Electronics manufacturers who assemble circuit boards in long automatic lines need a surface-mount placement machine. It takes components from tape, checks them by camera and sets them on pasted boards. The buyers are the plants and the integrators who build their lines, so it must stand between other makers' printers and ovens and talk to them. Products change several times a shift. One operator must be able to prepare a set of component tapes away from the machine and exchange it without lifting it.

The machine runs around the clock in a clean, temperature-controlled hall. Opening a guard or taking tapes away must stop the dangerous motion through a two-channel circuit. Spent tape must not pile up inside.

It is a premium product: output per metre of floor and steady accuracy count for more than purchase price. We expect to build 400 a year. Processes and suppliers are open.

| Need | Target or limit |
|---|---|
| Output, best conditions | 40,000 parts/h |
| Placement accuracy | ±40 µm |
| Parts | up to 6 × 6 × 3 mm, 1 g |
| Tapes on board together (EIA-481) | 60 of 8 mm and 14 of 24 mm, the latter on 380 mm reels |
| Boards | 60 × 60 to 650 × 500 mm, 0.5 to 6 mm thick |
| Line interface | transfer height 900 mm, SMEMA signals |
| Floor space | 2,400 mm along the line, 2,900 mm deep |
| Height, guards shut | 1,700 mm |
| Mass, loaded | 3,500 kg |
| Supply | three-phase 200 to 480 V, 3 kVA; air at 0.5 MPa |

**Design reasoning**

**What 40,000 an hour asks**

I start with time. A head that carries 16 parts and places one every 90 ms spends 1.44 s over the board. Two trips of about 0.4 m, with two gang picks, cost another 0.95 s. One such head gives 16 parts in 2.4 s, or 24,000 an hour. Two heads of eight nozzles give 16 parts in 1.67 s, or 34,500. Two heads of 16 that take turns, one placing while the other picks, give 32 parts in 2.88 s, which is 40,000. So I need two beams with 16 nozzles each.

The tapes settle the rest of the layout. At a 10.5 mm pitch for 8 mm tape and 42 mm for 24 mm tape, the required set fills 1.22 m. In one row, the heads would have to travel that far. I split it into four carts, two at the front and two at the rear, with the conveyor between. The rear half is the front half turned through 180 degrees, so most pieces are drawn once and used twice.

**Two beams over one board**

Both beams cross the middle, so ball screws would have to lie two abreast at each end. With linear motors the beams share one size 25 rail and one line of magnet ways on each side. A beam with its head weighs about 58 kg. Two coils give 2,000 N peak and 640 N rated. A 15 mm hop in 70 ms takes 12 m/s², about 710 N. If the long moves are held to 1,000 N, the load over a cycle is √((710² × 0.07 × 16 + 1,000² × 0.46) / 2.88) ≈ 600 N. That is close to the rating, and it is what really limits the output. With the head 250 mm off centre, in line with a cart's middle, one coil takes 600 × (21.8 + 14.4 × 830 / 1,160) / 58 = 332 N, above its own 320 N. Work that stays there needs slower moves or stronger coils.

The beams' bumpers meet at 470 mm between centres. With one beam at its inner end, 180 mm past the middle, the other must stay beyond 650 mm. It picks at 714 and 750 mm, so it can pick wherever the first one places. It crosses its part camera at about 600 mm, and then the first must keep back. The software has to schedule that.

The beam is a closed 6063 box, 150 mm high, with walls of 6 to 12 mm. Two beams a machine make 800 a year, which pays for an extrusion die; the top, the underside and the seats of rails and magnet track are then milled. At 12 m/s² the 14.4 kg head bends it by 173 × 1,160³ / (48 × 69,000 × 8.6 × 10⁶) = 0.01 mm, and the beam's own mass adds about as much. It must settle before the part touches down.

Bolted rigidly at both ends, an aluminium beam 10 K warmer than its base would push 0.14 mm into the rail blocks on each side. One end therefore stands on a short slide. A crossed roller bearing at each end lets the beam skew slightly when its two coils are out of step. Absolute scales on both sides and along the beam remove the need for homing.

The girders are grey iron castings, stress-relieved and machined. Cut from solid steel, the magnet channel alone would be 61 kg of chips. Boards pass under the girder over a free span of 840 mm. With the head at that end it carries 340 N and sags 340 × 840³ / (48 × 110,000 × 3.45 × 10⁶) = 0.011 mm.

Below is a welded S235 base with 40 mm walls and a 38 mm deck. It is stress-relieved, then faced where deck and girders need it. The weight is useful: both beams at peak force shake 3,100 kg by only 1.3 m/s².

**Sixteen nozzles at 21 mm**

The nozzle pitch equals the feeder slot pitch, so eight nozzles can pick together. Each has a hollow 4 mm ball spline and its own 16 mm tubular motor. The moving parts weigh about 70 g. Of the 18 N peak, the return spring takes up to 3.7 N, leaving 200 m/s². The 13 mm down to the board takes 18 ms at 1 m/s, inside the 20 ms left after a hop; the way up overlaps the next hop. Without power the spring lifts the nozzle clear.

Turning is shared. A servo for each nozzle would be 25 mm square, too wide for the pitch, and 16 would weigh 2.8 kg. One servo a row drives eight pulleys by belt, and half a turn takes about 40 ms, during the hop. The price is that a row cannot hold different angles at once.

All 16 bearing bores are reamed in one set-up in a milled 6061 housing. Housing, coil block and vacuum manifold are dowelled to one plate. The manifold's acetal seal bushes float, so they do not fight the spline for alignment. Three set screws free a spindle for exchange.

**Holding boards of every width**

The front rail is fixed and the rear one moves on two lead screws linked by a belt. Their 4 mm lead locks itself. Each rail has three belts. The gap between neighbouring pulley centres is 48 mm, with a bridge in it, so a 60 mm board always touches a belt.

Two air-driven tables lift clamp bars that press the board up against steel lips. The board's top is then always at 909 mm, whatever its thickness. A cylinder gives 560 N, of which some 415 N is left after the table's weight. On a 60 mm board that force acts 275 mm off centre, a moment of 114 N m. Two 30 mm posts in ball bushes, good for 82 N m each, keep the table level.

**Tapes in, scrap out**

A reel for 8 mm tape is 14.2 mm wide but its lane only 10.5 mm, so the left-hand carts carry reels in two tiers. The right-hand carts have one tier, with room for 380 mm reels.

A cart rolls in between dock walls with 1 mm of play a side. Two cylinders lift its feeder table 20 mm onto a round and a diamond pin. They push with 1,750 N against a loaded bank of about 80 kg, so some 960 N clamps it. Spring-applied rod locks hold it if the air fails. The caps on the cart's posts meet the bank just as it seats, so on a low floor the cylinders lift the trolley as well.

Behind each cart the spent tape drops between two blades. A straight edge would meet 34 tapes at once. Mine both lead in the middle, so the gap opens by 14 mm towards the ends and only about one tape's width is cut in each half at a time: 8.7 mm² for 0.8 mm tape, 435 N at an assumed 50 N/mm², within the 560 N of a 40 mm cylinder. But EIA-481 allows paper tape of 1.1 mm, which takes 8.7 × (1.1 / 0.8)² = 16.4 mm² and 820 N. The cutters therefore have 63 mm cylinders, good for 560 × (63 / 40)² = 1,390 N. They are 6 mm longer than the 40 mm ones under the clamps, and leave 12 mm between the cutters' guards and the carts' banks. The cuttings slide into a bin on the cart.

**Making, wiring and building it**

At 400 a year the covers are 2 mm sheet, laser-cut, folded and powder-coated; press tools would not pay. The reel dividers are different: 90 a machine is 36,000 a year, so they are blanked. The bins are vacuum-formed. Motors, guides, scales, cameras, feeders and pneumatics are bought.

Each gantry has an energy chain along Y and another behind the beam, carrying power, data, vacuum and air. Stop buttons, hoods and carts act in two channels on a relay that cuts the servo amplifiers and the 24 V drive rail and vents the cutters. Board clamps and docks keep holding. With live valves a table could still rise with 560 N under an open hood, so the clamps' valve coils are fed from behind the relay's twin contactors, and are dead while a hood is open or a cart is away. A table already on its way ends its 30 mm stroke in 0.3 s; a hand at 1.6 m/s needs almost 0.4 s for the 0.6 m from the hood's edge. A picking beam is only about 0.1 m from that edge, or 0.05 s for a hand at 2 m/s. From 2 m/s it takes 58 × 2 / 2,000 = 0.06 s to stop even at full force, and the relay's delay comes on top. So the hoods need locks that open only at standstill.

The docks' valves do stay live, and a bank could rise with 1,750 N beside the operator's hands. A dock must move only while the operator holds two keys, one with each hand. Its valves stay as they were last switched, so they must give way to ones that stop the bank when either key is let go. To be worked out are places for the keys that one hand cannot span, inputs for them, as the relay's eight are taken, and how such valves keep a raised bank clamped.

Assembly runs upward: base, electrical chassis, conveyor, cutters and docks, girders, beams, bench-built heads, cover frame, cables, covers, hoods and carts. The hoods open 70 degrees for service.

**Check against the brief**

- Output: to be tested. The sums reach 40,000 with little thermal margin, and none for work far off centre.
- Accuracy: to be tested, warm and at full rate.
- Parts: size met; a 3 mm part clears the highest screw heads on the rails by 4.8 mm. For 1 g the large nozzle holds with 0.57 N at 0.8 bar, against 0.057 N of side force with both axes at peak and 0.21 N of pull as the spindle brakes at 200 m/s²; grip to be tested.
- Tapes: met, with 68 of 8 mm and 16 of 24 mm.
- Boards: met inside the machine, missed at its ends. The last pulley's centre is 40 mm inside the cover, and a 60 mm board tips at 30 mm. The rails need end bridges, and integrators must say how near their belts come. Every nozzle reaches 351 mm either side of centre, against 325 needed, and both rows reach the far lip. The clamps take 0.3 to 8 mm.
- Line interface: 900 mm and SMEMA sockets, met.
- Floor space: 2,120 × 2,574 mm over the handle caps, met.
- Height: 1,510 mm over the lamp, met.
- Mass: 3,100 kg loaded, met by estimate.
- Supply: transformer sized for 3 kVA, 8.7 A at 200 V; air at 0.5 MPa. Average draw to be tested.
- Cart exchange without lifting: met, on five castors, with cylinders to raise the bank. Safety stop: provided for cutters and clamps, to be tested; missed for the docks, and for the axes until the hoods lock. Spent tape: cut, up to 1.1 mm thick, and led out to the carts' bins; to be tested.
- Running around the clock: not shown. The lives of splines, springs, belts and energy chains are to be worked out before release.
- Price: not costed.

Two weak spots remain. On each side of the machine, the seven outermost 8 mm lanes and the outermost 24 mm tape are out of reach of some nozzles, so common parts belong further in. The end absorbers take 150 J against a beam's 115 J, but they depend on the amplifier: a motor still pushing at full force would add 40 J. It is set to cut its force at 752 mm, 2 mm past the outermost pick and 1 mm before the absorbers. The two do not share evenly: with the head at one end of its travel, the absorber there takes (21.8 + 14.4 × 1,005 / 1,160) × 2² / 2 = 69 J, and it is good for 75 J. The force must therefore be gone within 3 ms, in which its coil adds 1,000 N × 6 mm = 6 J at 2 m/s. That delay is to be tested.

The model that follows doesn't yet have the docks' keys and their new valves, the hoods' locks or the end bridges. We will not release it for building until all are in.

design.py (build123d, millimetres) builds the pieces and their assembly, and ends with product, the parts list, where each made piece names the folder of its shop programs. Part 1 of 7:

FILE: design.py
"""Two-beam SMT placement machine with two 16-nozzle heads, one conveyor lane and four feeder carts.

The rear half is the front half turned through 180 degrees. Pieces of the base and the covers share the machine's
origin; those of a beam, a head, a spindle, a conveyor rail or a cart share the origin of that group, on the floor.
Screws on the gantries, heads, conveyor and cutters are set with medium thread locker.
"""
import math
from functools import partial
from typing import NamedTuple

from build123d import *


X, Y, Z = Vector(1, 0, 0), Vector(0, 1, 0), Vector(0, 0, 1)
BOTH = (-1, 1)
CAP, BUTTON = "ISO4762", "ISO7380"
THREAD_PITCH = {2: 0.4, 2.5: 0.45, 3: 0.5, 4: 0.7, 5: 0.8, 6: 1, 8: 1.25, 10: 1.5, 12: 1.75, 20: 1.5, 24: 3}  # ISO 261; M20 is fine
CLEARANCE = {2.5: 2.9, 3: 3.4, 4: 4.5, 5: 5.5, 6: 6.6, 8: 9, 10: 11, 12: 13.5}  # ISO 273, medium
COUNTERBORE = {3: 6.5, 4: 7.5, 5: 9.5, 6: 11, 8: 15, 12: 20}
CLINCH_HOLE, RIVET_NUT_HOLE = 5.4, 7  # self-clinching nut M4, blind rivet nut M5


class Screws(NamedTuple):
    """A set of like screws: heads seat on the points and look along out, sunk so deep; grip is what they clamp."""
    kind: str
    d: float
    length: int
    grip: float
    out: Vector
    seats: list
    sunk: float = 0


def row(count, pitch, middle=0):
    return [middle + (k - (count - 1) / 2) * pitch for k in range(count)]


def ring(count, radius, start=0):
    return [(radius * math.cos(a), radius * math.sin(a)) for a in (math.radians(start + 360 * k / count) for k in range(count))]


# ---- Envelope and covers
SIDE_X, ROOF_Z, SKIN = 705, 1444, 2
FRAME_X, FRAME_Z = SIDE_X - SKIN, ROOF_Z - SKIN
FACE_Y, PILLAR_Y, CREST_Y, SEAM_Y, SEAM = 970, 925, 855, 520, 1
BROW_Z, WAIST_Z, SKIRT_Z, SIDE_PANEL_Z = 1308, 695, 85, 938
PILLAR_X, BAY_RIGHT = 545, 490
CHIN_LEFT_Z, CHIN_RIGHT_Z, PILLAR_RIGHT_Z, CHEEK_Y = 885, 945, 775, 905
BROW = [(-CREST_Y, ROOF_Z, 8), (-FACE_Y, BROW_Z, 8)]
LEFT_CORNER = [(-SEAM_Y - SEAM, ROOF_Z), *BROW, (-FACE_Y, CHIN_LEFT_Z), (-PILLAR_Y, 858), (-PILLAR_Y, WAIST_Z)]
RIGHT_CORNER = [(-SEAM_Y - SEAM, ROOF_Z), *BROW, (-FACE_Y, CHIN_RIGHT_Z), (-PILLAR_Y, CHIN_RIGHT_Z), (-PILLAR_Y, PILLAR_RIGHT_Z)]
GRIPS = [(385, 555), (-625, 250)]
GAUGE_X, GAUGE_Z, GAUGE_D, PRESSURE_SWITCH_Z = -622, row(3, 67, 235), 50, 410
SWITCH_X, SWITCH_Z, RECESS_W, RECESS_H, RECESS_DEEP = 642, 703, 96, 116, 20
HINGE_Y, HINGE_Z, HOOD_Z, HOOD_OPEN = -820, ROOF_Z + 4, 1045, 70
HOOD_LEFT, HOOD_RIGHT = -PILLAR_X + 3, BAY_RIGHT - 3
HOOD_X = (HOOD_LEFT + HOOD_RIGHT) / 2
HOOD = [(HINGE_Y - 2, ROOF_Z), *BROW, (-FACE_Y, HOOD_Z), (-906, HOOD_Z)]
HINGE_X = row(2, 700, HOOD_X)
WINDOW_W, LOWER_WINDOW_H, LOWER_WINDOW_Z, UPPER_WINDOW_H, PANE, PANE_LAP = 966, 190, 1182, 116, 4, 10
BOW_SPAN, BOW_Z, BOW_D, BOW_OUT, BOW_R = 160, 1064, 12, 38, 18
STRUT_FOOT, STRUT_HEAD, STRUT_X = (-925, 1075), (-912, 1330), (-PILLAR_X + 15, BAY_RIGHT - 15)
STRUT_WASHER_T = 1
PANEL_X, PANEL_W, PANEL_Z, PANEL_H, PANEL_DEEP = 597, 204, 1083, 262, 68
PANEL_HOLE = 22.3  # IEC 60947-5-1
PANEL_COLUMN = row(3, 76, PANEL_X)
BUTTONS = [(PANEL_COLUMN[c], z) for c, z in ((0, 1180), (2, 1180), (0, 1126), (1, 1126), (2, 1126), (0, 978))]
SELECTORS, STOP_BUTTON = [(PANEL_COLUMN[c], 1072) for c in (0, 2)], (PANEL_X, 1038)
SCREEN_TOP, SCREEN_FOOT, SCREEN_W, SCREEN_H, NECK_W, NECK_DEEP = (-1005, 1422), (-1062, 1238), 146, 124, 140, 60
EXTENSION_X, EXTENSION_Y, EXTENSION_TOP, EXTENSION_LOW, EXTENSION_STEP = 1060, 420, 1000, 740, (960, 790)
EXTENSION = [(EXTENSION_Y, EXTENSION_LOW), (EXTENSION_Y, EXTENSION_TOP, 45), (-EXTENSION_Y, EXTENSION_TOP, 45), (-EXTENSION_Y, EXTENSION_LOW)]
LID_X, LID_W, LID_L = 875, 265, 700
FAN_X, FAN_Y, FAN_SIZE, FAN_COVER_W = 580, row(2, 96, -618), 92, 150
FAN_COVER = [(-440, ROOF_Z + SKIN), (-470, ROOF_Z + SKIN), (-518, ROOF_Z + 34), (-718, ROOF_Z + 34), (-750, ROOF_Z + SKIN), (-778, ROOF_Z + SKIN)]
VENT_X, VENT_Y, VENT_W, VENT_L, VENT_H = 595, -30, 140, 110, 56
LAMP_AT = (612, -836)

# ---- Base and cover frame
TUBE, TUBE_WALL, TUBE_R = 100, 8, 12
TUBE_X = FRAME_X - TUBE / 2
SQUARE_TUBE, FLAT_TUBE = {"wall": 5, "r": 7.5}, {"wall": 2.5, "r": 4}  # 40 x 40 and 40 x 20
WALL_X, WALL_T, WALL_Y = 563, 40, 840
CORNER_POST_Y, MID_POST_Y = WALL_Y - TUBE / 2, EXTENSION_Y + TUBE / 2
SILL_Z, FLOOR_Z, DECK_Z, DECK_T, DECK_Y, BULKHEAD_T, POST_TOP, GIRDER_Z = 100, 195, 700, 38, 540, 20, 902, 930
FOOT_AT, FOOT_D, FOOT_H, FOOT_BEVEL, FOOT_PLATE_Z = (655, 878), 160, 24, (10, 7), (30, 55)
FOOT_SEAT_D, FOOT_SEAT_Z, FOOT_STUD_L = 24.5, 8, 90
POST_HOLE_Z, POST_HOLE_D, DECK_HOLE_D, BULKHEAD_HOLE_D = 520, 55, 75, 65
BULKHEAD_HOLES = [(x, -DECK_Y, 610) for x in row(3, 490)]
GIRDER_TOP, SIDE_RAIL_Z, UPRIGHT_Y, CAGE_X = 1020, 1210, 830, FRAME_X - 10
CROSS_Y = (HINGE_Y + 22, -SEAM_Y + 20)
CORNER_SCREWS = Screws(BUTTON, 5, 12, SKIN, X, [(SIDE_X, s * y, z) for s in BOTH for y, z in (
    (UPRIGHT_Y, SIDE_RAIL_Z), (690, SIDE_RAIL_Z), (535, SIDE_RAIL_Z), (865, 945), (535, 945), (500, 945), (770, 713))])
SIDE_SCREWS = Screws(BUTTON, 5, 12, SKIN, X, [(SIDE_X, y, SIDE_RAIL_Z) for y in row(5, 250)])
SKIRT_SCREWS = Screws(BUTTON, 6, 10, SKIN, X, [(SIDE_X, y, z) for z, ys in ((150, row(3, 700)), (650, row(2, 600)), (885, row(2, 2 * MID_POST_Y))) for y in ys])
LEFT_PILLAR_SCREWS = Screws(BUTTON, 5, 10, SKIN, -Y, [(-x, -PILLAR_Y, z) for x in (575, 672) for z in (118, 660)] + [(-575, -PILLAR_Y, 727)])
RIGHT_PILLAR_SCREWS = Screws(BUTTON, 5, 10, SKIN, -Y, [(x, -PILLAR_Y, z) for x in (575, 672) for z in (118, 440)] + [(680, -PILLAR_Y, 855)])
CAGE_SCREWS = Screws(CAP, 6, 16, 6, Z, [(CAGE_X, y, GIRDER_TOP + 6) for y in row(2, 1750)])
ROOF_SCREWS = Screws(BUTTON, 5, 10, SKIN, Z, [(x, CROSS_Y[1], ROOF_Z) for x in row(3, 450)])
BROW_SCREWS = Screws(BUTTON, 5, 10, SKIN, Z, [(x, CROSS_Y[0], ROOF_Z) for x in row(3, 480, HOOD_X)])
LEAF_SCREWS = Screws(BUTTON, 4, 10, 4, Z, [(x, 18, -2) for x in row(2, 36)])
BOW_SCREWS = Screws(BUTTON, 5, 10, SKIN, Y, [(x, SKIN - FACE_Y, BOW_Z) for x in row(2, BOW_SPAN, HOOD_X)])
HOOD_SWITCH_Y, HOOD_SWITCH_Z, HOOD_KEY_X, HOOD_KEY_Y, KEY_T = -955, 1120, BAY_RIGHT - 28, -953, 7
BUFFER_L, HOOD_BUFFER_IN, HOOD_BUFFER_Z = 20, 12, 1079
HOOD_SWITCH_SCREWS = Screws(CAP, 4, 20, 15, -X, [(BAY_RIGHT - 15, HOOD_SWITCH_Y, z) for z in row(2, 40, HOOD_SWITCH_Z)], 3)
KEY_SCREWS = Screws(BUTTON, 4, 10, 4.5, Z, [(x, 0, 4.5) for x in row(2, 22)], KEY_T - 4.5)
EXTENSION_SCREWS = Screws(BUTTON, 5, 16, 5, X, [(SIDE_X + 3, y, EXTENSION_TOP + 11) for y in row(3, 250)])
EXTENSION_TAB_SCREWS = Screws(CAP, 6, 12, SKIN, Y, [(670, SKIN - EXTENSION_Y, 775)])
LID_SCREWS = Screws(BUTTON, 4, 8, PANE, Z, [(x, y, EXTENSION_TOP + PANE) for x in row(2, LID_W - 20, LID_X) for y in row(3, LID_L / 2 - 10)])
FAN_SCREWS = Screws(BUTTON, 4, 30, 25, Z, [(s * 41.25, s * 41.25, 25) for s in BOTH])  # 92 mm fan
FAN_COVER_SCREWS = Screws(BUTTON, 4, 6, SKIN, Z, [(x, y, ROOF_Z + SKIN) for x in row(2, 110, FAN_X) for y in (-451, -768)])
VENT_SCREWS = Screws(BUTTON, 4, 6, SKIN, Z, [(x, VENT_Y, ROOF_Z + SKIN) for x in row(2, VENT_W + 28, VENT_X)])
FASCIA_Y, FASCIA_Z, GIRDER_X = 903, (962, 1040), 555
FASCIA_SCREWS = Screws(BUTTON, 5, 10, SKIN, -X, [(GIRDER_X - SKIN, -885, z) for z in (972, 990)])

# ---- Carts, feeders and reels
CART_X, SLOTS, SLOT_PITCH, CART_LIFT = row(2, 500), 17, 21, 20
LANES = row(2 * SLOTS, SLOT_PITCH / 2)
DIVIDER_X, DIVIDER_T, GROOVE_W, GROOVE_D = row(SLOTS - 1, SLOT_PITCH), 1, 1.2, 9
LEG_X, LEG_Z, CASTOR_Y, BIG_CASTOR_X, BIG_CASTOR_Y = 218, 70, (-1170, -650), (-80, 80), -1180
TROLLEY_X, SHELF_Z, SHELF_T = 198, 100, 8
CART_POST_X, CART_POST_Y, CART_POST_D, GUIDE_Z = 166, -800, 25, (300, 640)
BANK_X, BANK_T, COMB_Y = 190, 6, -1253
POST_SLEEVE_WALL, BANK_BUSH_D, SLOT_W = 2, 28, 5
TABLE_Z, TABLE_TOP, TABLE_Y, TABLE_W = 785, 810, (-965, -545), 480
LIFT_X, LIFT_Y, LIFT_STROKE, LIFT_SPARE, LIFT_H, ROD_LOCK_Y, LATCH_Y = 220, -785, 30, 2, 50, 60, -950
DATUM_X, DATUM_Y, DOCK_PIN_D, DOCK_PIN_SHANK, TABLE_BUSH_D = 222, -700, 12, 8, 18
FEEDER_STOP_X, FEEDER_STOP_H, FEEDER_PIN_Z, FEEDER_PIN_HOLE = 190, 70, TABLE_TOP + 62, 4.03
ROD_D, ROD_PITCH = 12, 110
LOW_RODS, HIGH_RODS = [(y, 250) for y in row(2, ROD_PITCH, -1185)], [(y, 482) for y in row(2, ROD_PITCH, -1075)]
BACK_RODS = [(-919, 283), (-852, 380), (-975, 640)]
SMALL_REEL, LARGE_REEL, REEL_BORE = 178, 380, 13  # EIA-481
HANDLE_D, HANDLE_WALL, HANDLE_R, HANDLE_Y, HANDLE_Z = 22, 2, 45, -1274, 234
HANDLE_SLEEVE_D, HANDLE_SLEEVE_WALL, HANDLE_HOLE = 10, 1.5, 10.2
HANDLE_X = BANK_X + BANK_T + HANDLE_D / 2
HANDLE = [(-150, HANDLE_Y, HANDLE_Z), (HANDLE_X, HANDLE_Y, HANDLE_Z), (HANDLE_X, -1100, 665), (HANDLE_X, -890, 665)]
BIN_W, BIN_L, BIN_H, BIN_Y, BIN_WALL, BIN_DRAFT = 296, 560, 90, -1000, 2, 12
NOSE_Y, PICK_Y, PICK_Z, SPROCKET_Z, HEEL_Y = -560, -590, 900, 875, -985
THIN_TAIL = [(-1086, 833), (-1170, 833, 70), (-1222, 745, 15)]
WIDE_TAIL = [(-1131, 850), (-1220, 850, 30), (-1220, 780, 60)]
ROD_SCREWS = Screws(BUTTON, 6, 16, BANK_T, X, [(BANK_X + BANK_T, y, z) for y, z in LOW_RODS + BACK_RODS])
HIGH_ROD_SCREWS = ROD_SCREWS._replace(seats=[(BANK_X + BANK_T, y, z) for y, z in HIGH_RODS])
ARM_SCREWS = Screws(BUTTON, 6, 12, BANK_T, X, [(BANK_X + 2 * BANK_T, y, z) for y, z in ((-975, 585), (-975, 545), (-1020, 545), (-1020, 575))])
GUIDE_SCREWS = Screws(BUTTON, 6, 16, BANK_T, X, [(BANK_X + BANK_T, y, 20) for y in row(2, 50, CART_POST_Y)])
LEDGE_SCREWS = Screws(BUTTON, 6, 16, BANK_T, X, [(BANK_X + BANK_T, y, TABLE_Z - 12) for y in (-930, -860)])
TABLE_SCREWS = Screws(CAP, 6, 35, 25, -Z, [(BANK_X - 10, y, TABLE_Z - 25) for y in (-895, -740)])
HANDLE_SCREWS = Screws(CAP, 6, 30, HANDLE_D, X, [(HANDLE_X + HANDLE_D / 2, y, HANDLE[-1][2]) for y in (-975, -910)])
HANDLE_BOSS_SCREW = Screws(BUTTON, 6, 12, BANK_T, Y, [(-105, COMB_Y + BANK_T, HANDLE_Z)])
STOP_BAR_SCREWS = Screws(CAP, 5, 30, 19, -Z, [(x, (NOSE_Y + TABLE_Y[1]) / 2, TABLE_TOP - 19) for x in row(2, 366)], 6)
BACKING_H = 15
BACKING_SCREWS = Screws(CAP, 4, 25, BACKING_H, -Z, [(x, TABLE_Y[0] + 7, TABLE_Z - BACKING_H) for x in row(4, 105)])
CART_BOARD_Z, CART_BOARD_W, CART_BOARD_H, CART_BOARD_HOLES = 787, 470, 40, [(x, 11) for x in row(5, 105)]
BOARD_T, STANDOFF_H = 1.6, 8
BOARD_COVER_X, BOARD_COVER_W, BOARD_COVER_Y = row(2, 420), 58, TABLE_Y[0] - 30
BOARD_COVER_SCREWS = Screws(BUTTON, 4, 8, SKIN, Z, [(x, LATCH_Y + 12, TABLE_TOP + SKIN) for x in row(2, 30)])

# ---- Y axis
GIRDER_Y, CHANNEL_X, CHANNEL_Z, RELIEF_Z, CABLE_WAY = 918, (606, 683), 965, 945, 47
Y_RAIL_X, Y_RAIL_L, Y_MOTOR_X, Y_BLOCKS = 580, 1780, 645, row(2, 150)
WAY_L, POLE_PITCH = 434, 31
WAY_Y = row(4, WAY_L)
BEAM_AT, BEAM_TRAVEL, Y_OVERRUN, X_OVERRUN = -650, (-753, 180), 20, 12  # the overruns are the strokes of the shock absorbers
SLIDER_Z, SLIDER_TOP, SLIDER_Y, BEAM_REACH = GIRDER_TOP + 40, GIRDER_TOP + 55, 120, 215
STRIKER_Y, STRIKER_W, STRIKER_H, BUMPER_Y = (49, 76), 36, 28, 160
ABSORBER_Z, ABSORBER_D, LOCK_NUT_H = SLIDER_TOP + STRIKER_H / 2, 20, 6
RISER, PIVOT_Z, PIVOT_H = 96, 1092, 15
Y_STOP, Y_STOP_T = BEAM_TRAVEL[0] - SLIDER_Y - Y_OVERRUN, 25
Y_SCALE_Z, Y_READER_X, Y_LEAD_X, SLIDER_HOLE_D = 1005, 545, 662, 17
TROUGH_X, TROUGH_Z, TROUGH_Y = (-FRAME_X + 20, -620), 1180, 770
GIRDER_SCREWS = Screws(CAP, 12, 45, 22, Z, [(Y_MOTOR_X, y, GIRDER_Z + 22) for y in (-190, -80, 80, 190)], 13)
CAP_Y = row(2, WALL_Y + EXTENSION_Y)
Y_RAIL_SCREWS = Screws(CAP, 6, 25, 13, Z, [(Y_RAIL_X, y, GIRDER_TOP + 13) for y in row(30, 60)], 9)  # size 25 rail, ISO 12090
WAY_SCREWS = Screws(CAP, 6, 14, 5.5, Z, [(Y_MOTOR_X, y, CHANNEL_Z + 5.5) for y in row(2, 290)], 6.5)
Y_STOP_SCREWS = Screws(CAP, 8, 100, 85, Z, [(x, Y_STOP - Y_STOP_T / 2, GIRDER_TOP + 85) for x in row(2, 34, Y_RAIL_X)])
STRIKER_SCREWS = Screws(CAP, 8, 40, STRIKER_H, Z, [(x, 67, SLIDER_TOP + STRIKER_H) for x in row(2, 18, Y_RAIL_X)])
Y_BLOCK_SCREWS = Screws(CAP, 6, 14, 8, Z, [(x, y, SLIDER_Z + 8) for x in row(2, 35, Y_RAIL_X) for y in row(2, 35)], 7)
Y_COIL_SCREWS = Screws(CAP, 6, 20, 8, Z, [(Y_MOTOR_X, y, SLIDER_Z + 8) for y in row(4, 64)], 7)
Y_READER_SCREWS = Screws(CAP, 3, 16, 10, Z, [(Y_READER_X, y, SLIDER_Z + 10) for y in row(2, 28)], 5)
RISER_SCREWS = Screws(CAP, 5, 16, 6, Z, [(Y_RAIL_X + x, y, SLIDER_TOP + 6) for x in row(2, 78) for y in row(2, 78)], 11)
OUTER_RING_SCREWS = Screws(CAP, 4, 16, 10.5, Z, [(Y_RAIL_X + x, y, PIVOT_Z + 10.5) for x, y in ring(8, 41.5, 22.5)], 4.5)
TROUGH_SCREWS = Screws(BUTTON, 5, 12, SKIN, X, [(TROUGH_X[0] + SKIN, y, SIDE_RAIL_Z) for y in row(4, 410)])

# ---- Beam and X axis
BEAM_X, BEAM_Y, BEAM_Z, BEAM_TOP, BEAM_WALL, BEAM_BACK, BEAM_LID, SHOULDER = 615, 55, 1110, 1260, 12, 8, 6, 2.5
HAND_HOLE_X, HAND_HOLE_Z, HAND_HOLE_D, TOP_HOLES = row(3, 430), 1205, 80, [(Y_RAIL_X - 10, 76), (490, 50)]
X_MOTOR_Z, X_RAIL_L, X_BLOCKS, X_TRAVEL, X_COIL_L = 1190, 1100, row(2, 120), 425, 180
X_RAIL_Z = row(2, 116, X_MOTOR_Z)
CARRIAGE_X, X_RAIL_W, X_STOP, X_STOP_T = 95, 15, 545, 30
HEAD_AT = -60
CARRIAGE_Y, HEAD_PLATE_Y, HEAD_Y, CARRIAGE_TOP, ARM_T = BEAM_Y + 28, BEAM_Y + 40, BEAM_Y + 48, 1300, 6
BEAM_BOX_Z, BOX_H, READER_HOLE_X, BEAM_HOLE_D, ARM_HOLE_D = 1340, 44, 490, 23, 13
X_COIL_LEAD, X_READER_LEAD, BEAM_BOX_Y, HEAD_BOX_X = (15, 75), (-14, 66), (-128, 37), 32
INNER_RING_SCREWS = Screws(CAP, 4, 25, BEAM_WALL + 3, Z, [(Y_RAIL_X + x, y, BEAM_Z + BEAM_WALL) for x, y in ring(8, 22.5, 22.5)])
X_RAIL_SCREWS = Screws(CAP, 4, 20, 9.7, Y, [(x, BEAM_Y + 9.7, 0) for x in row(19, 60)], 5.3)  # size 15 rail, ISO 12090
X_TRACK_SCREWS = Screws(BUTTON, 4, 12, 5, Y, [(x, BEAM_Y + 5, z) for x in row(22, 48) for z in row(2, 66, X_MOTOR_Z)])
X_STOP_SCREWS = Screws(CAP, 8, 60, 49, Y, [(X_STOP + X_STOP_T / 2, BEAM_Y + 49, z) for z in row(2, 40, X_MOTOR_Z)])
X_BLOCK_SCREWS = Screws(CAP, 4, 12, 7.5, Y, [(x, CARRIAGE_Y + 7.5, z) for x in row(2, 26) for z in row(2, 26)], 4.5)
X_COIL_SCREWS = Screws(CAP, 5, 14, 6.5, Y, [(x, CARRIAGE_Y + 6.5, z) for x in row(2, 110) for z in row(2, 40, X_MOTOR_Z)], 5.5)
X_READER_SCREWS = Screws(CAP, 3, 16, 8.5, Y, [(x, CARRIAGE_Y + 8.5, BEAM_TOP + 9) for x in row(2, 14, X_READER_LEAD[0])], 3.5)
X_TROUGH_SCREWS = Screws(BUTTON, 5, 10, SKIN, -Y, [(x, -BEAM_Y - SKIN, 1148) for x in row(3, 440, 20)])
BOX_POST_SCREWS = Screws(CAP, 6, 16, 8, -Y, [(x, -BEAM_Y - 8, 1235) for x in row(2, 36, -582)])
BEAM_BOX_SCREWS = Screws(CAP, 4, 55, BOX_H, Z, [(x, -BEAM_Y - 4, BEAM_BOX_Z + BOX_H) for x in row(2, 44, -582)])
CABLE_ARM_SCREWS = Screws(CAP, 5, 16, ARM_T, Z, [(x, CARRIAGE_Y + 6, CARRIAGE_TOP + ARM_T) for x in row(2, 54)])
HEAD_BOX_SCREWS = Screws(CAP, 4, 50, BOX_H, Z, [(0, y, CARRIAGE_TOP + ARM_T + BOX_H) for y in (-55, 30)])
FRAME_BOX_Y = (-500, -400)
FRAME_BOX_SCREWS = Screws(CAP, 4, 50, BOX_H, Z, [(-652, y, TROUGH_Z + BOX_H) for y in row(2, 60, sum(FRAME_BOX_Y) / 2)])
CHAIN_W, CHAIN_H, CHAIN_BORE, CHAIN_PITCH, CHAIN_PIN_D, CHAIN_PIN_Z, X_CHAIN_Y = 50, 32, (38, 25), 25, 6, 10, -93
Y_CHAIN_L, X_CHAIN_L = 42 * CHAIN_PITCH, 33 * CHAIN_PITCH
Y_CHAIN_ENDS = [Plane((sum(TROUGH_X) / 2, y, z + CHAIN_H / 2), -X, Y).location for y, z in ((FRAME_BOX_Y[1], TROUGH_Z), (BEAM_AT + BEAM_BOX_Y[1], BEAM_BOX_Z))]
X_CHAIN_ENDS = [Plane((x, X_CHAIN_Y, z), Y, X).location for x, z in ((0, BEAM_Z + SKIN + CHAIN_H / 2), (HEAD_AT + HEAD_BOX_X, CARRIAGE_TOP + ARM_T + BOX_H / 2))]
CHAIN_SCREWS = Screws(CAP, 4, 40, CHAIN_H, Z, [(-10, y, BEAM_Z + SKIN + CHAIN_H) for y in row(2, 40, X_CHAIN_Y)])

# ---- Head
SPINDLE_X, SPINDLE_Y, NOZZLE_Z, NOZZLE_STROKE = row(8, SLOT_PITCH), (124, 160), 922, 25
NOZZLE_L, FLANGE_D, FLANGE_T, SHANK_L = 10, 12, 2, 8
SPINDLES = [(x, y) for y in SPINDLE_Y for x in SPINDLE_X]
HEAD_X, HEAD_FRONT, HEAD_MIDDLE = 90, 181, sum(SPINDLE_Y) / 2
HOLDER_Z, HOUSING_Z, SLEEVE_TOP, SPRING_L = (932, 962), (965, 1005), 1019, 50
COIL_Z, MANIFOLD_Z, VALVE_TOP = (1085, 1145), (1180, 1220), 1262
SHAFT_D, NUT_D, SLEEVE_D, SPINDLE_BORE, COIL_D, COIL_PIN = 4, 8, 10, 15, 16, 7
COIL_BORE, DOWEL_D, DOWEL_SLIP, DOWEL_DEEP, TURN_PILOT_D, INTERFERENCE = COIL_D + 0.05, 6, 6.03, 10, 18, 0.02
SEAL_BORE, SEAL_D, SEAL_L, SEAL_POCKET, SHAFT_WAY, SEAL_PLATE_T = SHAFT_D + 0.04, 8.4, 8, 9, 4.8, 1
BEARING_FIT, SPINDLE_FLANGE_D, SPINDLE_FLANGE_T = 0.01, 16.8, 0.8
SPINDLE_SEAT, SLEEVE_SEAT, SLEEVE_SLIP = SPINDLE_BORE - BEARING_FIT, SLEEVE_D + BEARING_FIT, SLEEVE_D - 0.02  # N7, m5 and f6
SLEEVE_STEP, HOLDER_BORE, DOWEL_SEAT = HOUSING_Z[0] + 4, SHAFT_D + 0.03, DOWEL_D - BEARING_FIT
SLEEVE_BORE, SLEEVE_COLLAR_D, SLEEVE_SHOULDER, HOLDER_D, HOLDER_GRIP = NUT_D + 0.03, 11.5, HOUSING_Z[0] - SPINDLE_FLANGE_T, (8, 10), 12
HOLDER_SCREW_Z, PULLEY_SCREW_Z, MAGNET_SCREW_Z, MAGNET_COLLAR_D = HOLDER_Z[1] - HOLDER_GRIP / 2, HOUSING_Z[1] + 3, 1076, 10
SPRING_WIRE, SPRING_D, SPRING_COILS, SPRING_FREE = 0.45, 5.6, 36, 76
PULLEY_D, PULLEY_TEETH, TURN_BELT_Z, IDLER_D, IDLER_OFFSET = 14.8, 24, (1010.5, 1016.5), 9, 7.4  # 92 degrees of wrap, 6 teeth
IDLER_X = [x - SLOT_PITCH / 2 for x in SPINDLE_X]
RETURN_IDLER_D, RETURN_IDLER_TEETH, RETURN_IDLER_Y = 9.7, 16, SPINDLE_Y[0] - 9
TURN_MOTOR_X, TURN_MOTOR_Z, TURN_MOTOR_L, CAMERA_AT = -103, 1028, 66, (102, 120)
HEAD_BOARD_Y, HEAD_BOARD_W, HEAD_BOARD_H = 157, 180, 104
HEAD_BOARD_HOLES = [(x, HEAD_MIDDLE - HEAD_BOARD_Y) for x in row(2, 168)] + [(x, 18) for x in row(3, 63)]
HEAD_DOWELS = [(45, 1060), (-45, 1283)]
HOUSING_DOWELS, COIL_BLOCK_DOWELS, MANIFOLD_DOWELS = ([(x, HEAD_Y, sum(span) / 2) for x in row(2, 4 * SLOT_PITCH)] for span in (HOUSING_Z, COIL_Z, MANIFOLD_Z))
HEAD_SCREWS = Screws(CAP, 6, 20, 12, -Y, [(x, CARRIAGE_Y, z) for x in row(2, 150) for _, z in HEAD_DOWELS])
HOUSING_SCREWS, COIL_BLOCK_SCREWS, MANIFOLD_SCREWS = (
    Screws(CAP, 4, 12, 3.5, -Y, [(x, HEAD_Y - 3.5, z) for x in row(2, 6 * SLOT_PITCH) for z in levels], 4.5) for levels in ((974, 996), (1095, 1135), (1200,)))
MOUNT_SCREWS = Screws(CAP, 3, 30, TURN_MOTOR_Z - HOUSING_Z[1], Z, [(0, y, TURN_MOTOR_Z) for y in row(2, 32)])
TURN_MOTOR_SCREWS = Screws(CAP, 2.5, 8, 4, Z, [(s * 9.5, s * 9.5, TURN_MOTOR_Z + 4) for s in BOTH])
IDLER_STUDS = Screws(CAP, 3, 6, 0, Z, [(x, SPINDLE_Y[0] + IDLER_OFFSET, HOUSING_Z[1]) for x in IDLER_X])
RETURN_IDLER_STUD = IDLER_STUDS._replace(seats=[(0, RETURN_IDLER_Y, HOUSING_Z[1])])
CAMERA_SCREWS = Screws(CAP, 3, 10, 4, Z, [(CAMERA_AT[0] + s * 9.5, CAMERA_AT[1] + s * 12, HOUSING_Z[1] + 4) for s in BOTH])
VALVE_SCREWS = Screws(CAP, 4, 20, 12, Z, [(x, HEAD_MIDDLE, MANIFOLD_Z[1] + 12) for x in row(2, 168)])
SEAL_PLATE_SCREWS = Screws(BUTTON, 3, 8, SEAL_PLATE_T, -Z, [(x, HEAD_MIDDLE, MANIFOLD_Z[0] - SEAL_PLATE_T) for x in row(4, 2 * SLOT_PITCH)])
HEAD_COVER_SCREWS = Screws(BUTTON, 3, 8, 1, X, [(HEAD_X + 1, y, MANIFOLD_Z[1] - 8) for y in row(2, 56, HEAD_MIDDLE)])

# ---- Conveyor, stations and docks
TRANSFER_Z, BOARD_SIZE, BOARD_WIDTHS, BOARD_AT, LANE_PLAY = 900, (330, 250), (50, 610), (-170, 545), 0.5
FIXED_RAIL_Y = -(BOARD_WIDTHS[1] + LANE_PLAY) / 2
MOVING_RAIL_Y = FIXED_RAIL_Y + BOARD_SIZE[1] + LANE_PLAY
RAIL_X, RAIL_T, RAIL_Z, LIP_T, BRACKET_T = 1045, 15, (829, 909), 3, 5
BELT_X, BELT_Y, BELT_SPAN, BELT_PULLEY_D, BELT_T = row(3, 696), (2.5, 5.5), 648, 36, 1.5
BELT_FLANGE_D, BELT_FLANGE_T, BELT_GROOVE = 38.4, 0.6, (BELT_Y[0] - 0.2, BELT_Y[1] + 0.2)
BELT_PULLEY_TIP, WIDTH_PULLEY_TIP, TURN_PULLEY_TIP = (2, 0, 10), (5, 0, 6.5), (2, 0, PULLEY_SCREW_Z)  # set screws on the shafts' flats
BED_TOP, BED_Y, BED_T, BED_H, BRIDGE_T, BRIDGE_X = TRANSFER_Z - BELT_T, 2.2, 3, 20, 5, row(2, BELT_X[2])
BELT_Z = BED_TOP - BELT_PULLEY_D / 2
BELT_MOTOR_X = [x + s * BELT_SPAN / 2 for x, s in zip(BELT_X, (1, 1, -1))]
BELT_IDLER_X = [2 * x - m for x, m in zip(BELT_X, BELT_MOTOR_X)]
STAND_X, STAND_T, STAND_BORES, SCREW_Z, LEG_T, WIDTH_LEAD = 480, 20, 25, 790, 30, 4
STAND_Y = (FIXED_RAIL_Y - RAIL_T - STAND_T / 2, -FIXED_RAIL_Y + RAIL_T + LEG_T + STAND_T / 2)
SCREW_BEARING_D, SCREW_FLANGE_D, SCREW_FLANGE_T, GUIDE_END_D, LEG_BORE = 24, 26.5, 1.5, 16, 28  # F6901ZZ
SCREW_SEAT = SCREW_BEARING_D - BEARING_FIT
SCREW_X, GUIDE_X, WIDTH_PULLEY_Y, WIDTH_MOTOR_Y = STAND_X - STAND_BORES, STAND_X + STAND_BORES, -346, 420
SUPPORT_X, SUPPORT_STROKE, GUIDED_H, SUPPORT_T, PIN_PITCH = row(2, 370), 30, 74, 20, 40
SUPPORT_TOP, CLAMP_X, CLAMP_L, CLAMP_LIFT = DECK_Z + GUIDED_H + SUPPORT_T, row(2, 300), 288, 10
SUPPORT_POST_X, SUPPORT_POST_D, SUPPORT_POST_L = row(2, 240), 30, 220
POST_BUSH_D, POST_BUSH_L, POST_FLANGE_D, POST_FLANGE_T = 45, 123, 74, 10  # LMF30LUU
POST_BUSH_HOLE = POST_BUSH_D + 1
CLAMP_T, CLAMP_GAP, CLAMP_LEG_X, CLAMP_LEG_W, SPACER_D = 2, 1, 125, 20, 7
IDLE_STROKE, BOARD_LIFT = SUPPORT_STROKE - CLAMP_LIFT, RAIL_Z[1] - TRANSFER_Z - BOARD_T
GUIDE_SHOULDER, GUIDE_SLOT = 5.5, 5.8  # DIN 923 M4
STATION_Y, STATION_X, STATION_TOP = -460, row(2, 400), 879
CHANGER_X, CHANGER_Y, CHANGER_W, CHANGER_TOP, NEST_DEEP, SHUTTER_STROKE = 90, -22, 60, 909, FLANGE_T + 0.3, 10
COMPACT_SIDE, COMPACT_L, COMPACT_ROD = 27.5, 45, 49.5
CUTTER_Z, BLADE_L, BLADE_W, BLADE_T, BLADE_GAP, BLADE_RAKE, BLADE_ANGLE = 470, 380, 36, 6, 14, 7, 30
CUTTER_W, CUTTER_H = 162, 80  # of its guided cylinder
BLADE_Y = -DECK_Y - CUTTER_H
CUTTER_BAR_Y, WASTE_X = BLADE_Y - 2 * BLADE_W - BLADE_GAP, 185
WASTE_SLIDE = [(-DECK_Y - SKIN, 430), (-DECK_Y - SKIN, 395), (-738, 212)]
FINGERS, FINGER_Y = (50, 450), WALL_Y
DOCK_SOCKET_X = [x - 227 for x in CART_X]
DOCK_X, DOCK_WALL_T, DOCK_WALL_Y, DOCK_HEAD_W, DOCK_HEAD_Y, DOCK_TOP = row(3, 500), 18, (-838, TABLE_Y[1] + 1 + BUFFER_L), 90, (-835, -565), TABLE_TOP + 20
DOCK_PIN_X, DOCK_STOP_T, CART_SWITCH_X, CART_SWITCH_Z = CART_X[1] - DATUM_X, 15, 52, (TABLE_Z + TABLE_TOP) / 2
BAY_GUARD_Y, GUARD_X, GUARD_Z, GUARD_CHEEK_T, WASTE_MOUTH_X = -760, 196, (340, 740), 3, 135
LINE_SOCKETS = [(x, -392) for x in row(2, 1070)]
BELT_MOTOR_SCREWS = Screws(CAP, 3, 12, 8, Z, [(s * 15.5, -s * 15.5, 8) for s in BOTH], 7)  # NEMA 17
WIDTH_MOTOR_SCREWS = Screws(CAP, 4, 10, BRACKET_T, Z, [(x, y, BRACKET_T) for x in row(2, 47.14) for y in row(2, 47.14)])  # NEMA 23
BED_SCREWS = Screws(BUTTON, 4, 12, BED_Y + BED_T, Y, [(x, BED_Y + BED_T, BED_TOP - BED_H / 2) for middle in CLAMP_X for x in row(2, 220, middle)])
BRIDGE_SCREWS = Screws(BUTTON, 3, 10, BRIDGE_T, Y, [(0, BRIDGE_T, z) for z in (858, 893)])
LIP_SCREWS = Screws(BUTTON, 4, 10, LIP_T, Z, [(x, -RAIL_T / 2, RAIL_Z[1] + LIP_T) for x in row(6, 120)])
RAIL_SCREWS = Screws(CAP, 6, 20, 8, Y, [(x, 8 - RAIL_T, 845) for x in row(2, 60)], 7)
SENSOR_X, WIDTH_SENSOR_DROP = row(2, 200) + row(2, 1280), 92  # at both stations, and at the entry and exit belts
SENSOR_SCREWS = Screws(CAP, 3, 20, 14, Y, [(x, 14, 845) for x in row(2, 20)])
STAND_SCREWS = Screws(CAP, 8, 35, 20, Z, [(x, 0, DECK_Z + 20) for x in row(2, 126)])
BRACKET_SCREWS = Screws(CAP, 6, 16, BRACKET_T, Z, [(x, 24, DECK_Z + BRACKET_T) for x in row(2, 76)])
GUIDED_SCREWS = Screws(CAP, 6, 65, 55, Z, [(x, 0, 55) for x in row(2, 104)], 7)
CUTTER_SCREWS = Screws(CAP, 6, 65, 55, Z, [(x, 0, 55) for x in row(2, 140)], 13)
CARRIER_SCREWS = Screws(CAP, 6, 20, 13, Z, [(x, y, CUTTER_H + 13) for x in row(2, 70) for y in row(2, 44)], 7)
SUPPORT_SCREWS = Screws(CAP, 6, 20, 13, Z, [(x, y, GUIDED_H + 13) for x in row(2, 70) for y in row(2, 44)], 7)
SUPPORT_POST_SCREWS = Screws(CAP, 12, 25, 7, Z, [(0, 0, GUIDED_H + 7)], 13)
POST_BUSH_SCREWS = Screws(CAP, 6, 16, 4, Z, [(x, y, 4) for x, y in ring(4, 30, 45)], 6)
BLADE_SCREWS = Screws(CAP, 6, 16, BLADE_T, Z, [(x, -10, BLADE_T) for x in row(4, 110)])
GUARD_SCREWS = Screws(BUTTON, 5, 10, SKIN, -Y, [(x, CUTTER_BAR_Y - SKIN, CUTTER_Z + 68) for x in row(3, 125)])
STATION_SCREWS = Screws(CAP, 4, 30, 25, Z, [(x, CHANGER_Y, STATION_TOP + 25) for x in row(2, 70)], 5)
SHUTTER_GUIDES = Screws(CAP, 4, 6, 0, Z, [(x, CHANGER_Y, CHANGER_TOP) for x in row(2, 130)])
COMPACT_SCREWS = Screws(CAP, 3, 50, COMPACT_L, Z, [(x, y, COMPACT_L) for x in row(2, 16) for y in row(2, 16)])
ROD_END_SCREW = Screws(BUTTON, 3, 8, SKIN, Z, [(0, 0, COMPACT_ROD + SKIN)])
REJECT_SCREWS = Screws(BUTTON, 4, 6, 1, Z, [(x, y, STATION_TOP + 1) for x, y, _ in STATION_SCREWS.seats])
PART_CAMERA_SCREWS = Screws(CAP, 6, 20, 10, Z, [(x, STATION_Y, DECK_Z + 10) for x in row(2, 136)])
CHUTE_SCREWS = Screws(BUTTON, 5, 10, SKIN, -Y, [(x, -DECK_Y - SKIN, DECK_Z - DECK_T / 2) for x in row(2, 260)])
SLIDE_SCREWS = Screws(BUTTON, 5, 10, SKIN, -Y, [(x, -DECK_Y - SKIN, 418) for x in row(2, 220)])
LIFT_SCREWS = Screws(CAP, 6, 55, LIFT_H - 7, Z, [(0, y, DECK_Z + LIFT_H - 7) for y in (-42, 92)], 7)
DOCK_WALL_SCREWS = Screws(CAP, 8, 55, DECK_T, -Z, [(0, y, DECK_Z - DECK_T) for y in (-790, -600)])
DOCK_HEAD_SCREWS = Screws(CAP, 8, 35, 20, Z, [(0, y, DOCK_TOP) for y in row(3, 100, DATUM_Y)])
DOCK_STOP_SCREWS = Screws(CAP, 6, 30, DOCK_STOP_T, Y, [(0, DOCK_WALL_Y[1] + DOCK_STOP_T, z) for z in (765, 800)])
DOCK_BUFFERS = Screws(CAP, 6, 10, 0, -Y, [(x, DOCK_WALL_Y[1], CART_SWITCH_Z - CART_LIFT) for x in row(2, 50)])
BAY_GUARD_SCREW = Screws(BUTTON, 5, 10, SKIN, Z, [(0, BAY_GUARD_Y + 18, DOCK_TOP + SKIN)])
LINE_SOCKET_SCREWS = Screws(CAP, 4, 40, 30, Z, [(0, y, DECK_Z + 30) for y in row(2, 48)])
DOCK_SOCKET_SCREWS = Screws(CAP, 4, 40, 30, -Y, [(x, -FINGER_Y - 30, DECK_Z - 10) for x in row(2, 28)])
DECK_HOLES = [(x, y) for x in row(2, 640) for y in row(2, 820)]

# ---- Electrical chassis
CHASSIS_X, CHASSIS_Y, CHASSIS_T = 500, 385, 8
CHASSIS_Z = FLOOR_Z + CHASSIS_T
CHASSIS_SCREWS = Screws(CAP, 6, 16, CHASSIS_T, Z, [(x, y, CHASSIS_Z) for x in row(2, 976) for y in row(2, 746)])
UNITS = {  # length, width, height and places
    "Transformer": (280, 220, 200, [(0, 0)]), "Servo amplifier": (140, 180, 160, [(-360, -220), (360, 220)]),
    "Power supply": (170, 110, 110, [(-120, -270)]), "Safety contactor": (190, 130, 110, [(130, 270)]), "Breaker box": (170, 60, 90, [(-100, -160)]),
    "Computer": (160, 200, 160, [(360, -220)]), "Vacuum pump": (150, 220, 170, [(-360, 220)]), "Valve terminal": (150, 110, 70, [(-120, 270)])}
IO_BOARD_AT, IO_BOARD_W, IO_BOARD_H = (130, -265), 220, 150
IO_BOARD_HOLES = [(x, y) for x in row(3, 104) for y in row(2, 138)]

# ---- Sockets of the boards, by their pin 1
SIDES, HANDS = ("front", "rear"), ("left", "right")
BUS, DRIVE_RAIL = ["+24V", "GND", "CANH", "CANL"], ["+24VM", "GND"]
DRIVE_SOCKET = [net for net in DRIVE_RAIL for _ in range(2)]  # the second pin of each pole loops the rail on
HEAD_SOCKETS = {"J1": (30, 44), "J2": (-83, 37), "J3": (83, 31), "J4": (-66, 40), "J5": (48, 45)}
HEAD_OUTLETS = {reference: [f"+24V_{reference}", *BUS[1:]] for reference in ("J2", "J3", "J4")}
CART_SOCKET, CONTACT_Z = (-222, -10.5), (772, 790)
MAGNET_HOLE, COIL_PIN_HOLE = 9.5, 1
STEPPERS = [f"{side} belt {k}" for side in SIDES for k in (1, 2, 3)] + ["width motor"]
OUTLETS = [f"{side} {hand} dock" for side in SIDES for hand in HANDS] + ["valve terminal"]
SENSORS = [*[f"board sensor {k + 1}" for k in range(len(SENSOR_X))], "width sensor", "front pressure switch", "rear pressure switch"]
LINES = ["upstream", "downstream"]
IO_SOCKETS = {name: (f"J{number}", *socket) for number, (name, *socket) in enumerate([  # reference, plug, place and nets
    ("supply", "JST VH 2", (-100, 0), BUS[:2]), ("computer", "JST XH 3", (96, -31), BUS[1:]),
    *[(name, "JST XH 4", (x, 59), [f"STEP{k}_{end}" for end in ("A1", "A2", "B1", "B2")]) for k, (name, x) in enumerate(zip(STEPPERS, row(7, 28, -4)), 1)],
    *[(name, "Micro-Fit 2x2", (x, -58), [f"+24V_F{k}", *BUS[1:]]) for k, (name, x) in enumerate(zip(OUTLETS, (-92, -72, 50, 70, 90)), 1)],
    *[(f"{side} panel", "Micro-Fit 2x6", (x, -58), [f"+24V_P{k}", "GND", *[f"KEY{k}_{n}" for n in range(1, 8)], *[f"LAMP{k}_{n}" for n in (1, 2, 3)]])
      for k, (side, x) in enumerate(zip(SIDES, (-40, 12)), 1)],
    *[(name, "JST XH 3", (78 + 18 * (k % 2), 14 - 15 * (k // 2)), ["+24V_S", "GND", f"SENSOR{k + 1}"]) for k, name in enumerate(SENSORS)],
    *[(name, "JST PH 4", (x, -32), [f"LINE{k}_SENSOR", "GND", f"LINE{k}_C", f"LINE{k}_E"]) for k, (name, x) in enumerate(zip(LINES, (-98, -78)), 1)],
    ("drive supply", "Mega-Fit 2x2", (-101, 18), DRIVE_SOCKET)], 1)}

# ---- Ports on top of the chassis units, and cable ways
PORT_H, LACING_X, LACING_Z, LACING_T, LACING_PITCH = 6, (-520, -230, 0, 230, 520), 504, 4, 20
LACING_WEBS = row(47, LACING_PITCH)
PORTS = {name: dict(zip(names, [(x, y) for y in row(rows, pitch[1]) for x in row(len(names) // rows, pitch[0])])) for name, rows, pitch, names in (
    ("Transformer", 1, (180, 0), ["mains", "output"]), ("Servo amplifier", 4, (0, 42), ["motors", "encoders", "power", "data"]),
    ("Breaker box", 1, (42, 0), ["pump", "supply", "contactor", "transformer"]),
    ("Power supply", 2, (42, 50), ["front head", "spare", "computer", "board", "transformer", "rear head", "contactor", "drive rail"]),
    ("Safety contactor", 3, (37, 44), ["front drives", "supply", "transformer", "front carts", "front stops", "front head", "drive rail", "spare", "board", "service",
                                       "rear stops", "rear carts", "dump valve", "rear head", "rear drives"]),
    ("Computer", 4, (48, 46), ["board", *[f"{side} {use}" for side in SIDES for use in ("part camera", "screen", "camera", "head", "drives")], "supply"]),
    ("Vacuum pump", 3, (0, 52), ["front head", "rear head", "power"]),
    ("Valve terminal", 3, (38, 36), ["front gauges", "front cylinders", "front switches", "bus", "front head", "exhaust", "dump valve", "rear head",
                                     "inlet", "rear cylinders", "rear switches", "rear gauges"]))}
EARTH_SCREWS = Screws(CAP, 6, 10, 0, Z, [(-200, 90, CHASSIS_Z), (60, 355, CHASSIS_Z)])
EARTH_STUDS = {  # foot, axis, and the way in which the wire leaves
    "floor": ((-80, 420, FLOOR_Z), Z, X), "post": ((665, -WALL_Y, 360), -Y, -Z), "pillar cover": ((615, SKIN - PILLAR_Y, 340), Y, -Z),
    "waist rail": ((TUBE_X, 150, DECK_Z - TUBE), -Z, -Y), "side panel": ((FRAME_X, 120, 490), -X, -Y)}
RAIL_LOOP_X, RAIL_LOOP_Y = 395, 105
LOOP_BRACKET_SCREWS = Screws(BUTTON, 4, 12, BRACKET_T, -Z, [(x, -RAIL_T / 2, RAIL_Z[0] - BRACKET_T) for x in row(2, 16, RAIL_LOOP_X)])


# ---- Features
CUT = Mode.SUBTRACT
STANDING = (Align.CENTER, Align.CENTER, Align.MIN)
HALF_TURN = Rot(0, 0, 180)
PIECES, MAKERS = {}, {}
STEEL, SHEET, ALUMINIUM, STAINLESS = "mild steel S235", "steel DC01", "aluminium 6061-T6", "stainless steel 304"
WHITE, BLACK = "#f2f2f0 paint", "#141618 paint"


def made(material, finish, **more):
    """Lists make_side_plate() as the made piece Side plate."""
    def listed(maker):
        folder = maker.__name__.removeprefix("make_")
        name = folder.replace("_", " ").capitalize()
        PIECES[name], MAKERS[name] = {"folder": folder, "material": material, "finish": finish, **more}, maker
        return maker
    return listed


def bought(sold_as, material, finish, grams, name=None, **more):
    def listed(maker):
        key = name or maker.__name__.removeprefix("make_").replace("_", " ").capitalize()
        PIECES[key], MAKERS[key] = {"bought": sold_as, "material": material, "finish": finish, "grams": grams, **more}, maker
        return maker
    return listed


def thread(d, start, end, male=False, pitch=None):
    return {"male": male, "d": d, "pitch": pitch or THREAD_PITCH[d], "from": list(start), "to": list(end)}


def threads_for(*sets):
    return [thread(s.d, Vector(p) - s.out * s.grip, Vector(p) - s.out * (s.length + 2 * THREAD_PITCH[s.d])) for s in sets for p in s.seats]


def point(place, p):
    return (place * Location(Vector(p))).position


def heading(place, way):
    return Vector(*(round(v, 9) for v in point(place, way) - place.position))


def facing(p, way):
    return Plane(Vector(p), z_dir=way).location


def moved(screws, place):
    return screws._replace(out=heading(place, screws.out), seats=[tuple(point(place, p)) for p in screws.seats])


def mirrored(screws, axis=0):
    flip = lambda p: tuple(-v if k == axis else v for k, v in enumerate(p))
    return screws._replace(out=Vector(flip(screws.out)), seats=[flip(p) for p in screws.seats])


def only(screws, wanted):
    return screws._replace(seats=[p for p in screws.seats if wanted(*p)])


def block(x0, x1, y0, y1, z0, z1, mode=Mode.ADD):
    blocks([((x0 + x1) / 2, (y0 + y1) / 2, (z0 + z1) / 2)], abs(x1 - x0), abs(y1 - y0), abs(z1 - z0), mode)


def blocks(middles, length, width, height, mode=Mode.ADD):
    with Locations(*middles):
        Box(length, width, height, mode=mode)


def rounds(starts, way, d, length, mode=Mode.ADD):
    with Locations(*[facing(p, way) for p in starts]):
        Cylinder(d / 2, length, align=STANDING, mode=mode)


def holes(starts, way, d, depth):
    rounds(starts, way, d, depth, CUT)


def seats(starts, way, d, depth, lead=0.5):
    """Bores with a lead-in chamfer."""
    holes(starts, way, d, depth)
    with Locations(*[facing(p, way) for p in starts]):
        Cone(d / 2 + lead, d / 2, lead, align=STANDING, mode=CUT)


def clear(*sets):
    for s in sets:
        holes(s.seats, -s.out, CLEARANCE[s.d], s.grip)
        if s.sunk:
            holes(s.seats, s.out, COUNTERBORE[s.d], s.sunk)


def mouths(screws):
    return [Vector(p) - screws.out * screws.grip for p in screws.seats]


def tap(*sets, through=0):
    """Tapped holes two pitches past the screws' tips, with the core hole deeper still, or right through."""
    for s in sets:
        pitch = THREAD_PITCH[s.d]
        holes(mouths(s), -s.out, s.d, through or s.length - s.grip + 2 * pitch)
        if not through:
            holes(mouths(s), -s.out, s.d - pitch, s.length - s.grip + 4 * pitch)


def clinch_holes(*sets):
    for s in sets:
        holes(mouths(s), -s.out, CLINCH_HOLE, SKIN)


def rivet_nut_holes(*sets):
    for s in sets:
        seats(mouths(s), -s.out, RIVET_NUT_HOLE, FLAT_TUBE["wall"], 1)


def across(way, at):
    """The sketch plane across X (y, z), Y (x, z) or Z (x, y)."""
    return Plane.YZ.offset(at) if way == X else Plane.XZ.offset(-at) if way == Y else Plane.XY.offset(at)


def outline(plane, corners):
    """A sketch through corners (u, v) or (u, v, radius)."""
    with BuildSketch(plane) as sketch:
        Polygon(*[c[:2] for c in corners], align=None)
        for u, v, radius in (c for c in corners if len(c) > 2 and c[2]):
            fillet(sketch.vertices().sort_by_distance((u, v, 0))[0], radius)
    return sketch.sketch


def prism(way, start, end, corners, mode=Mode.ADD):
    extrude(outline(across(way, min(start, end)), corners), amount=abs(end - start), dir=way, mode=mode)


def oblong(u, v, width, height, radius=0):
    return [(u + a * width / 2, v + b * height / 2, radius) for a, b in ((-1, -1), (1, -1), (1, 1), (-1, 1))]


def symmetric(corners):
    return [*corners, *[(-c[0], *c[1:]) for c in reversed(corners)]]


def turned(profile, mode=Mode.ADD):
    """A body round z through the corners (radius, z)."""
    revolve(outline(Plane.XZ, profile), Axis.Z, mode=mode)


def box_tube(way, start, end, u, v, width, height, wall, r):
    prism(way, start, end, oblong(u, v, width, height, r))
    prism(way, start, end, oblong(u, v, width - 2 * wall, height - 2 * wall, r - wall), CUT)


def faces_of_strip(path, t=SKIN):
    """Both faces of a folded strip that lies left of its path; a third number in the path is an inner bend radius."""
    points = [Vector(*p[:2]) for p in path]
    ways = [(b - a).normalized() for a, b in zip(points, points[1:])]
    near, far = [], []
    for corner, p, a, b in zip(path, points, [ways[0], *ways], [*ways, ways[-1]]):
        q, turn = p + Z.cross(a + b) * (t / (1 + a.dot(b))), a.cross(b).Z
        inner = corner[2] if len(corner) > 2 else t
        near.append((p.X, p.Y, 0 if abs(turn) < 1e-9 else inner + t * (turn > 0)))
        far.append((q.X, q.Y, 0 if abs(turn) < 1e-9 else inner + t * (turn < 0)))
    return near, far


def inside(path, t=SKIN):
    return faces_of_strip(path, t)[1]


def fold(way, start, end, path, t=SKIN):
    near, far = faces_of_strip(path, t)
    prism(way, start, end, near + far[::-1])

def tray(width, height, depth, t=SKIN):
    """A sheet on z = 0 with four flanges folded up, relieved at the corners."""
    w, h = width / 2, height / 2
    fold(Y, 3 * t - h, h - 3 * t, [(-w, depth), (-w, 0), (w, 0), (w, depth)], t)
    fold(X, 3 * t - w, w - 3 * t, [(-h, depth), (-h, 0), (h, 0), (h, depth)], t)
    for s in BOTH:
        block(s * w, s * (w - t), -h, h, 3 * t, depth)
        block(t + 0.4 - w, w - t - 0.4, s * h, s * (h - t), 3 * t, depth)


def belt(way, start, end, wheels, t):
    """An endless belt round wheels (u, v, radius), anticlockwise; a wheel of negative radius presses on its back."""
    with BuildSketch(across(way, start)) as loop:
        for grow, mode in ((t, Mode.ADD), (0, CUT)):
            circles, spans = [(Vector(u, v), r + grow) for u, v, r in wheels], []
            for (a, ra), (b, rb) in zip(circles, circles[1:] + circles[:1]):
                along, sine = (b - a).normalized(), (ra - rb) / (b - a).length
                out = along * sine - Z.cross(along) * math.sqrt(1 - sine ** 2)
                spans.append((a + out * ra, b + out * rb))
            with BuildLine():
                for (a, b), (c, _) in zip(spans, spans[1:] + spans[:1]):
                    Line(a, b)
                    TangentArc(b, c, tangent=b - a)
            make_face(mode=mode)
    extrude(loop.sketch, amount=end - start, dir=way)


def toothed(d, teeth, z0, z1):
    """The rim of a timing pulley."""
    rounds([(0, 0, z0)], Z, d, z1 - z0)
    with Locations((0, 0, z0)), PolarLocations(d / 2, teeth):
        Box(2.2 * d / teeth, 1.6 * d / teeth, z1 - z0, align=STANDING, mode=CUT)


def hexagon(flats, z0, z1, mode=Mode.ADD):
    prism(Z, z0, z1, ring(6, flats / math.sqrt(3)), mode)


# ---- Standard parts
def make_screw(kind, d, length):
    head, high, key = {CAP: {2.5: (4.5, 2.5, 2), 3: (5.5, 3, 2.5), 4: (7, 4, 3), 5: (8.5, 5, 4), 6: (10, 6, 5), 8: (13, 8, 6), 12: (18, 12, 10)},
                       BUTTON: {3: (5.7, 1.65, 2), 4: (7.6, 2.2, 2.5), 5: (9.5, 2.75, 3), 6: (10.5, 3.3, 4)}}[kind][d]
    crown = [(head / 2, high)] if kind == CAP else [(head / 2, 0.25 * high), (0.7 * key, high)]
    with BuildPart() as screw:
        turned([(0, -length), (d / 2, -length), (d / 2, 0), (head / 2, 0), *crown, (0, high)])
        hexagon(key, high / 2, high, CUT)
    return screw.part


def make_set_screw(d, length):
    with BuildPart() as screw:
        rounds([(0, 0, 0)], -Z, d, length)
        hexagon({2: 0.9, 3: 1.5, 4: 2, 24: 12}[d], -d / 2, 0, CUT)
    return screw.part


def make_nut(d):
    flats, high = {5: (8, 4.7), 6: (10, 5.2), 10: (16, 8.4), 24: (36, 21.5)}[d]
    with BuildPart() as nut:
        hexagon(flats, 0, high)
        holes([(0, 0, 0)], Z, d, high)
    return nut.part


def make_clinch_nut():
    with BuildPart() as nut:
        turned([(2, -0.9), (CLINCH_HOLE / 2, -0.9), (CLINCH_HOLE / 2, 0), (3.95, 0), (3.95, 2), (2, 2)])
    return nut.part


PIECES["Clinch nut"], MAKERS["Clinch nut"] = {"bought": "CLINCH M4"}, make_clinch_nut


@bought("blind rivet nut M5, countersunk head, sheet 1.5-4, steel", "zinc steel", "zinc steel", 1.7, threads=[thread(5, (0, 0, -4.5), (0, 0, -10))])
def make_rivet_nut():
    r = RIVET_NUT_HOLE / 2
    with BuildPart() as nut:  # its neck folds to a collar behind the wall
        turned([(2.5, -10), (r, -10), (r, -1), (r + 1, 0), (2.8, 0), (2.8, -4.5), (2.5, -4.5)])
    return nut.part


@bought("earthing weld stud M6 x 12 with a contact flange 14, steel 4.8, copper plated", STEEL, "copper", 3.2, threads=[thread(6, (0, 0, 2), (0, 0, 12), male=True)])
def make_earth_stud():
    with BuildPart() as stud:
        turned([(0, 0), (7, 0), (7, 1), (3, 1), (3, 12), (0, 12)])
    return stud.part


def grommet(hole, length):
    r, wall = hole / 2, 2.5 if hole > 30 else 1.5 if hole > 15 else 1
    with BuildPart() as sleeve:
        turned([(r - wall, -length), (r + 0.1, -length), (r + 0.1, 0), (r + wall, 0), (r + wall, wall), (r - wall, wall, wall / 2)])
    return sleeve.part


for wall_name, hole, length in (("Deck", DECK_HOLE_D, DECK_T), ("Bulkhead", BULKHEAD_HOLE_D, BULKHEAD_T), ("Post", POST_HOLE_D, TUBE_WALL + 2),
                                ("Slider", SLIDER_HOLE_D, SLIDER_TOP - SLIDER_Z), ("Beam", BEAM_HOLE_D, BEAM_WALL), ("Arm", ARM_HOLE_D, ARM_T)):
    bought(f"rubber sleeve grommet for a {hole} mm hole, {length} long", "rubber", "black rubber", math.ceil(hole * length / 120), f"{wall_name} grommet")(partial(grommet, hole, length))


@bought("hexagon standoff M3 x 8, male and female", "brass", "brass", 2,
        threads=[thread(3, (0, 0, 0), (0, 0, -6), male=True), thread(3, (0, 0, STANDOFF_H), (0, 0, 2))])
def make_standoff():
    with BuildPart() as standoff:
        hexagon(5.5, 0, STANDOFF_H)
        rounds([(0, 0, 0)], -Z, 3, 6)
        holes([(0, 0, STANDOFF_H)], -Z, 3, 6)
    return standoff.part


def standoff_studs(place, spots):
    """The studs of the standoffs under a board at that place."""
    return moved(Screws(CAP, 3, 6, 0, Z, [(x, y, -STANDOFF_H) for x, y in spots]), place)


def bare_board(width, height, spots):
    prism(Z, 0, BOARD_T, oblong(0, 0, width, height))
    holes([(x, y, 0) for x, y in spots], Z, 3.2, BOARD_T)


def drive_socket_pegs(x, y):
    """The two peg holes of Mega-Fit 76829-0004, from its pin 1."""
    holes([(u, y - 6.03, 0) for u in (x - 5.17, x + 10.87)], Z, 3, BOARD_T)


# ---- Welded base
STANDS = [Pos(s * STAND_X, y, 0) * (HALF_TURN if s < 0 else Location()) for y in STAND_Y for s in BOTH]
STATIONS = [Pos(x, STATION_Y + 10, 0) for x in STATION_X]
SUPPORTS = [Pos(x, 0, DECK_Z) for x in SUPPORT_X]
SUPPORT_POSTS = [Pos(x, 0, 0) for x in SUPPORT_POST_X]
POST_BUSHES = [support * post for support in SUPPORTS for post in SUPPORT_POSTS]
LIFTS = [[Pos(cart + s * LIFT_X, LIFT_Y, 0) for s in BOTH] for cart in CART_X]
BAYS = [Pos(x, 0, 0) for x in CART_X]
DOCKS = [Pos(x, 0, 0) for x in DOCK_X]
LINE_BOXES = [Pos(x, y, 0) for x, y in LINE_SOCKETS]
CUTTER = Plane((0, -DECK_Y, CUTTER_Z), X, -Y).location
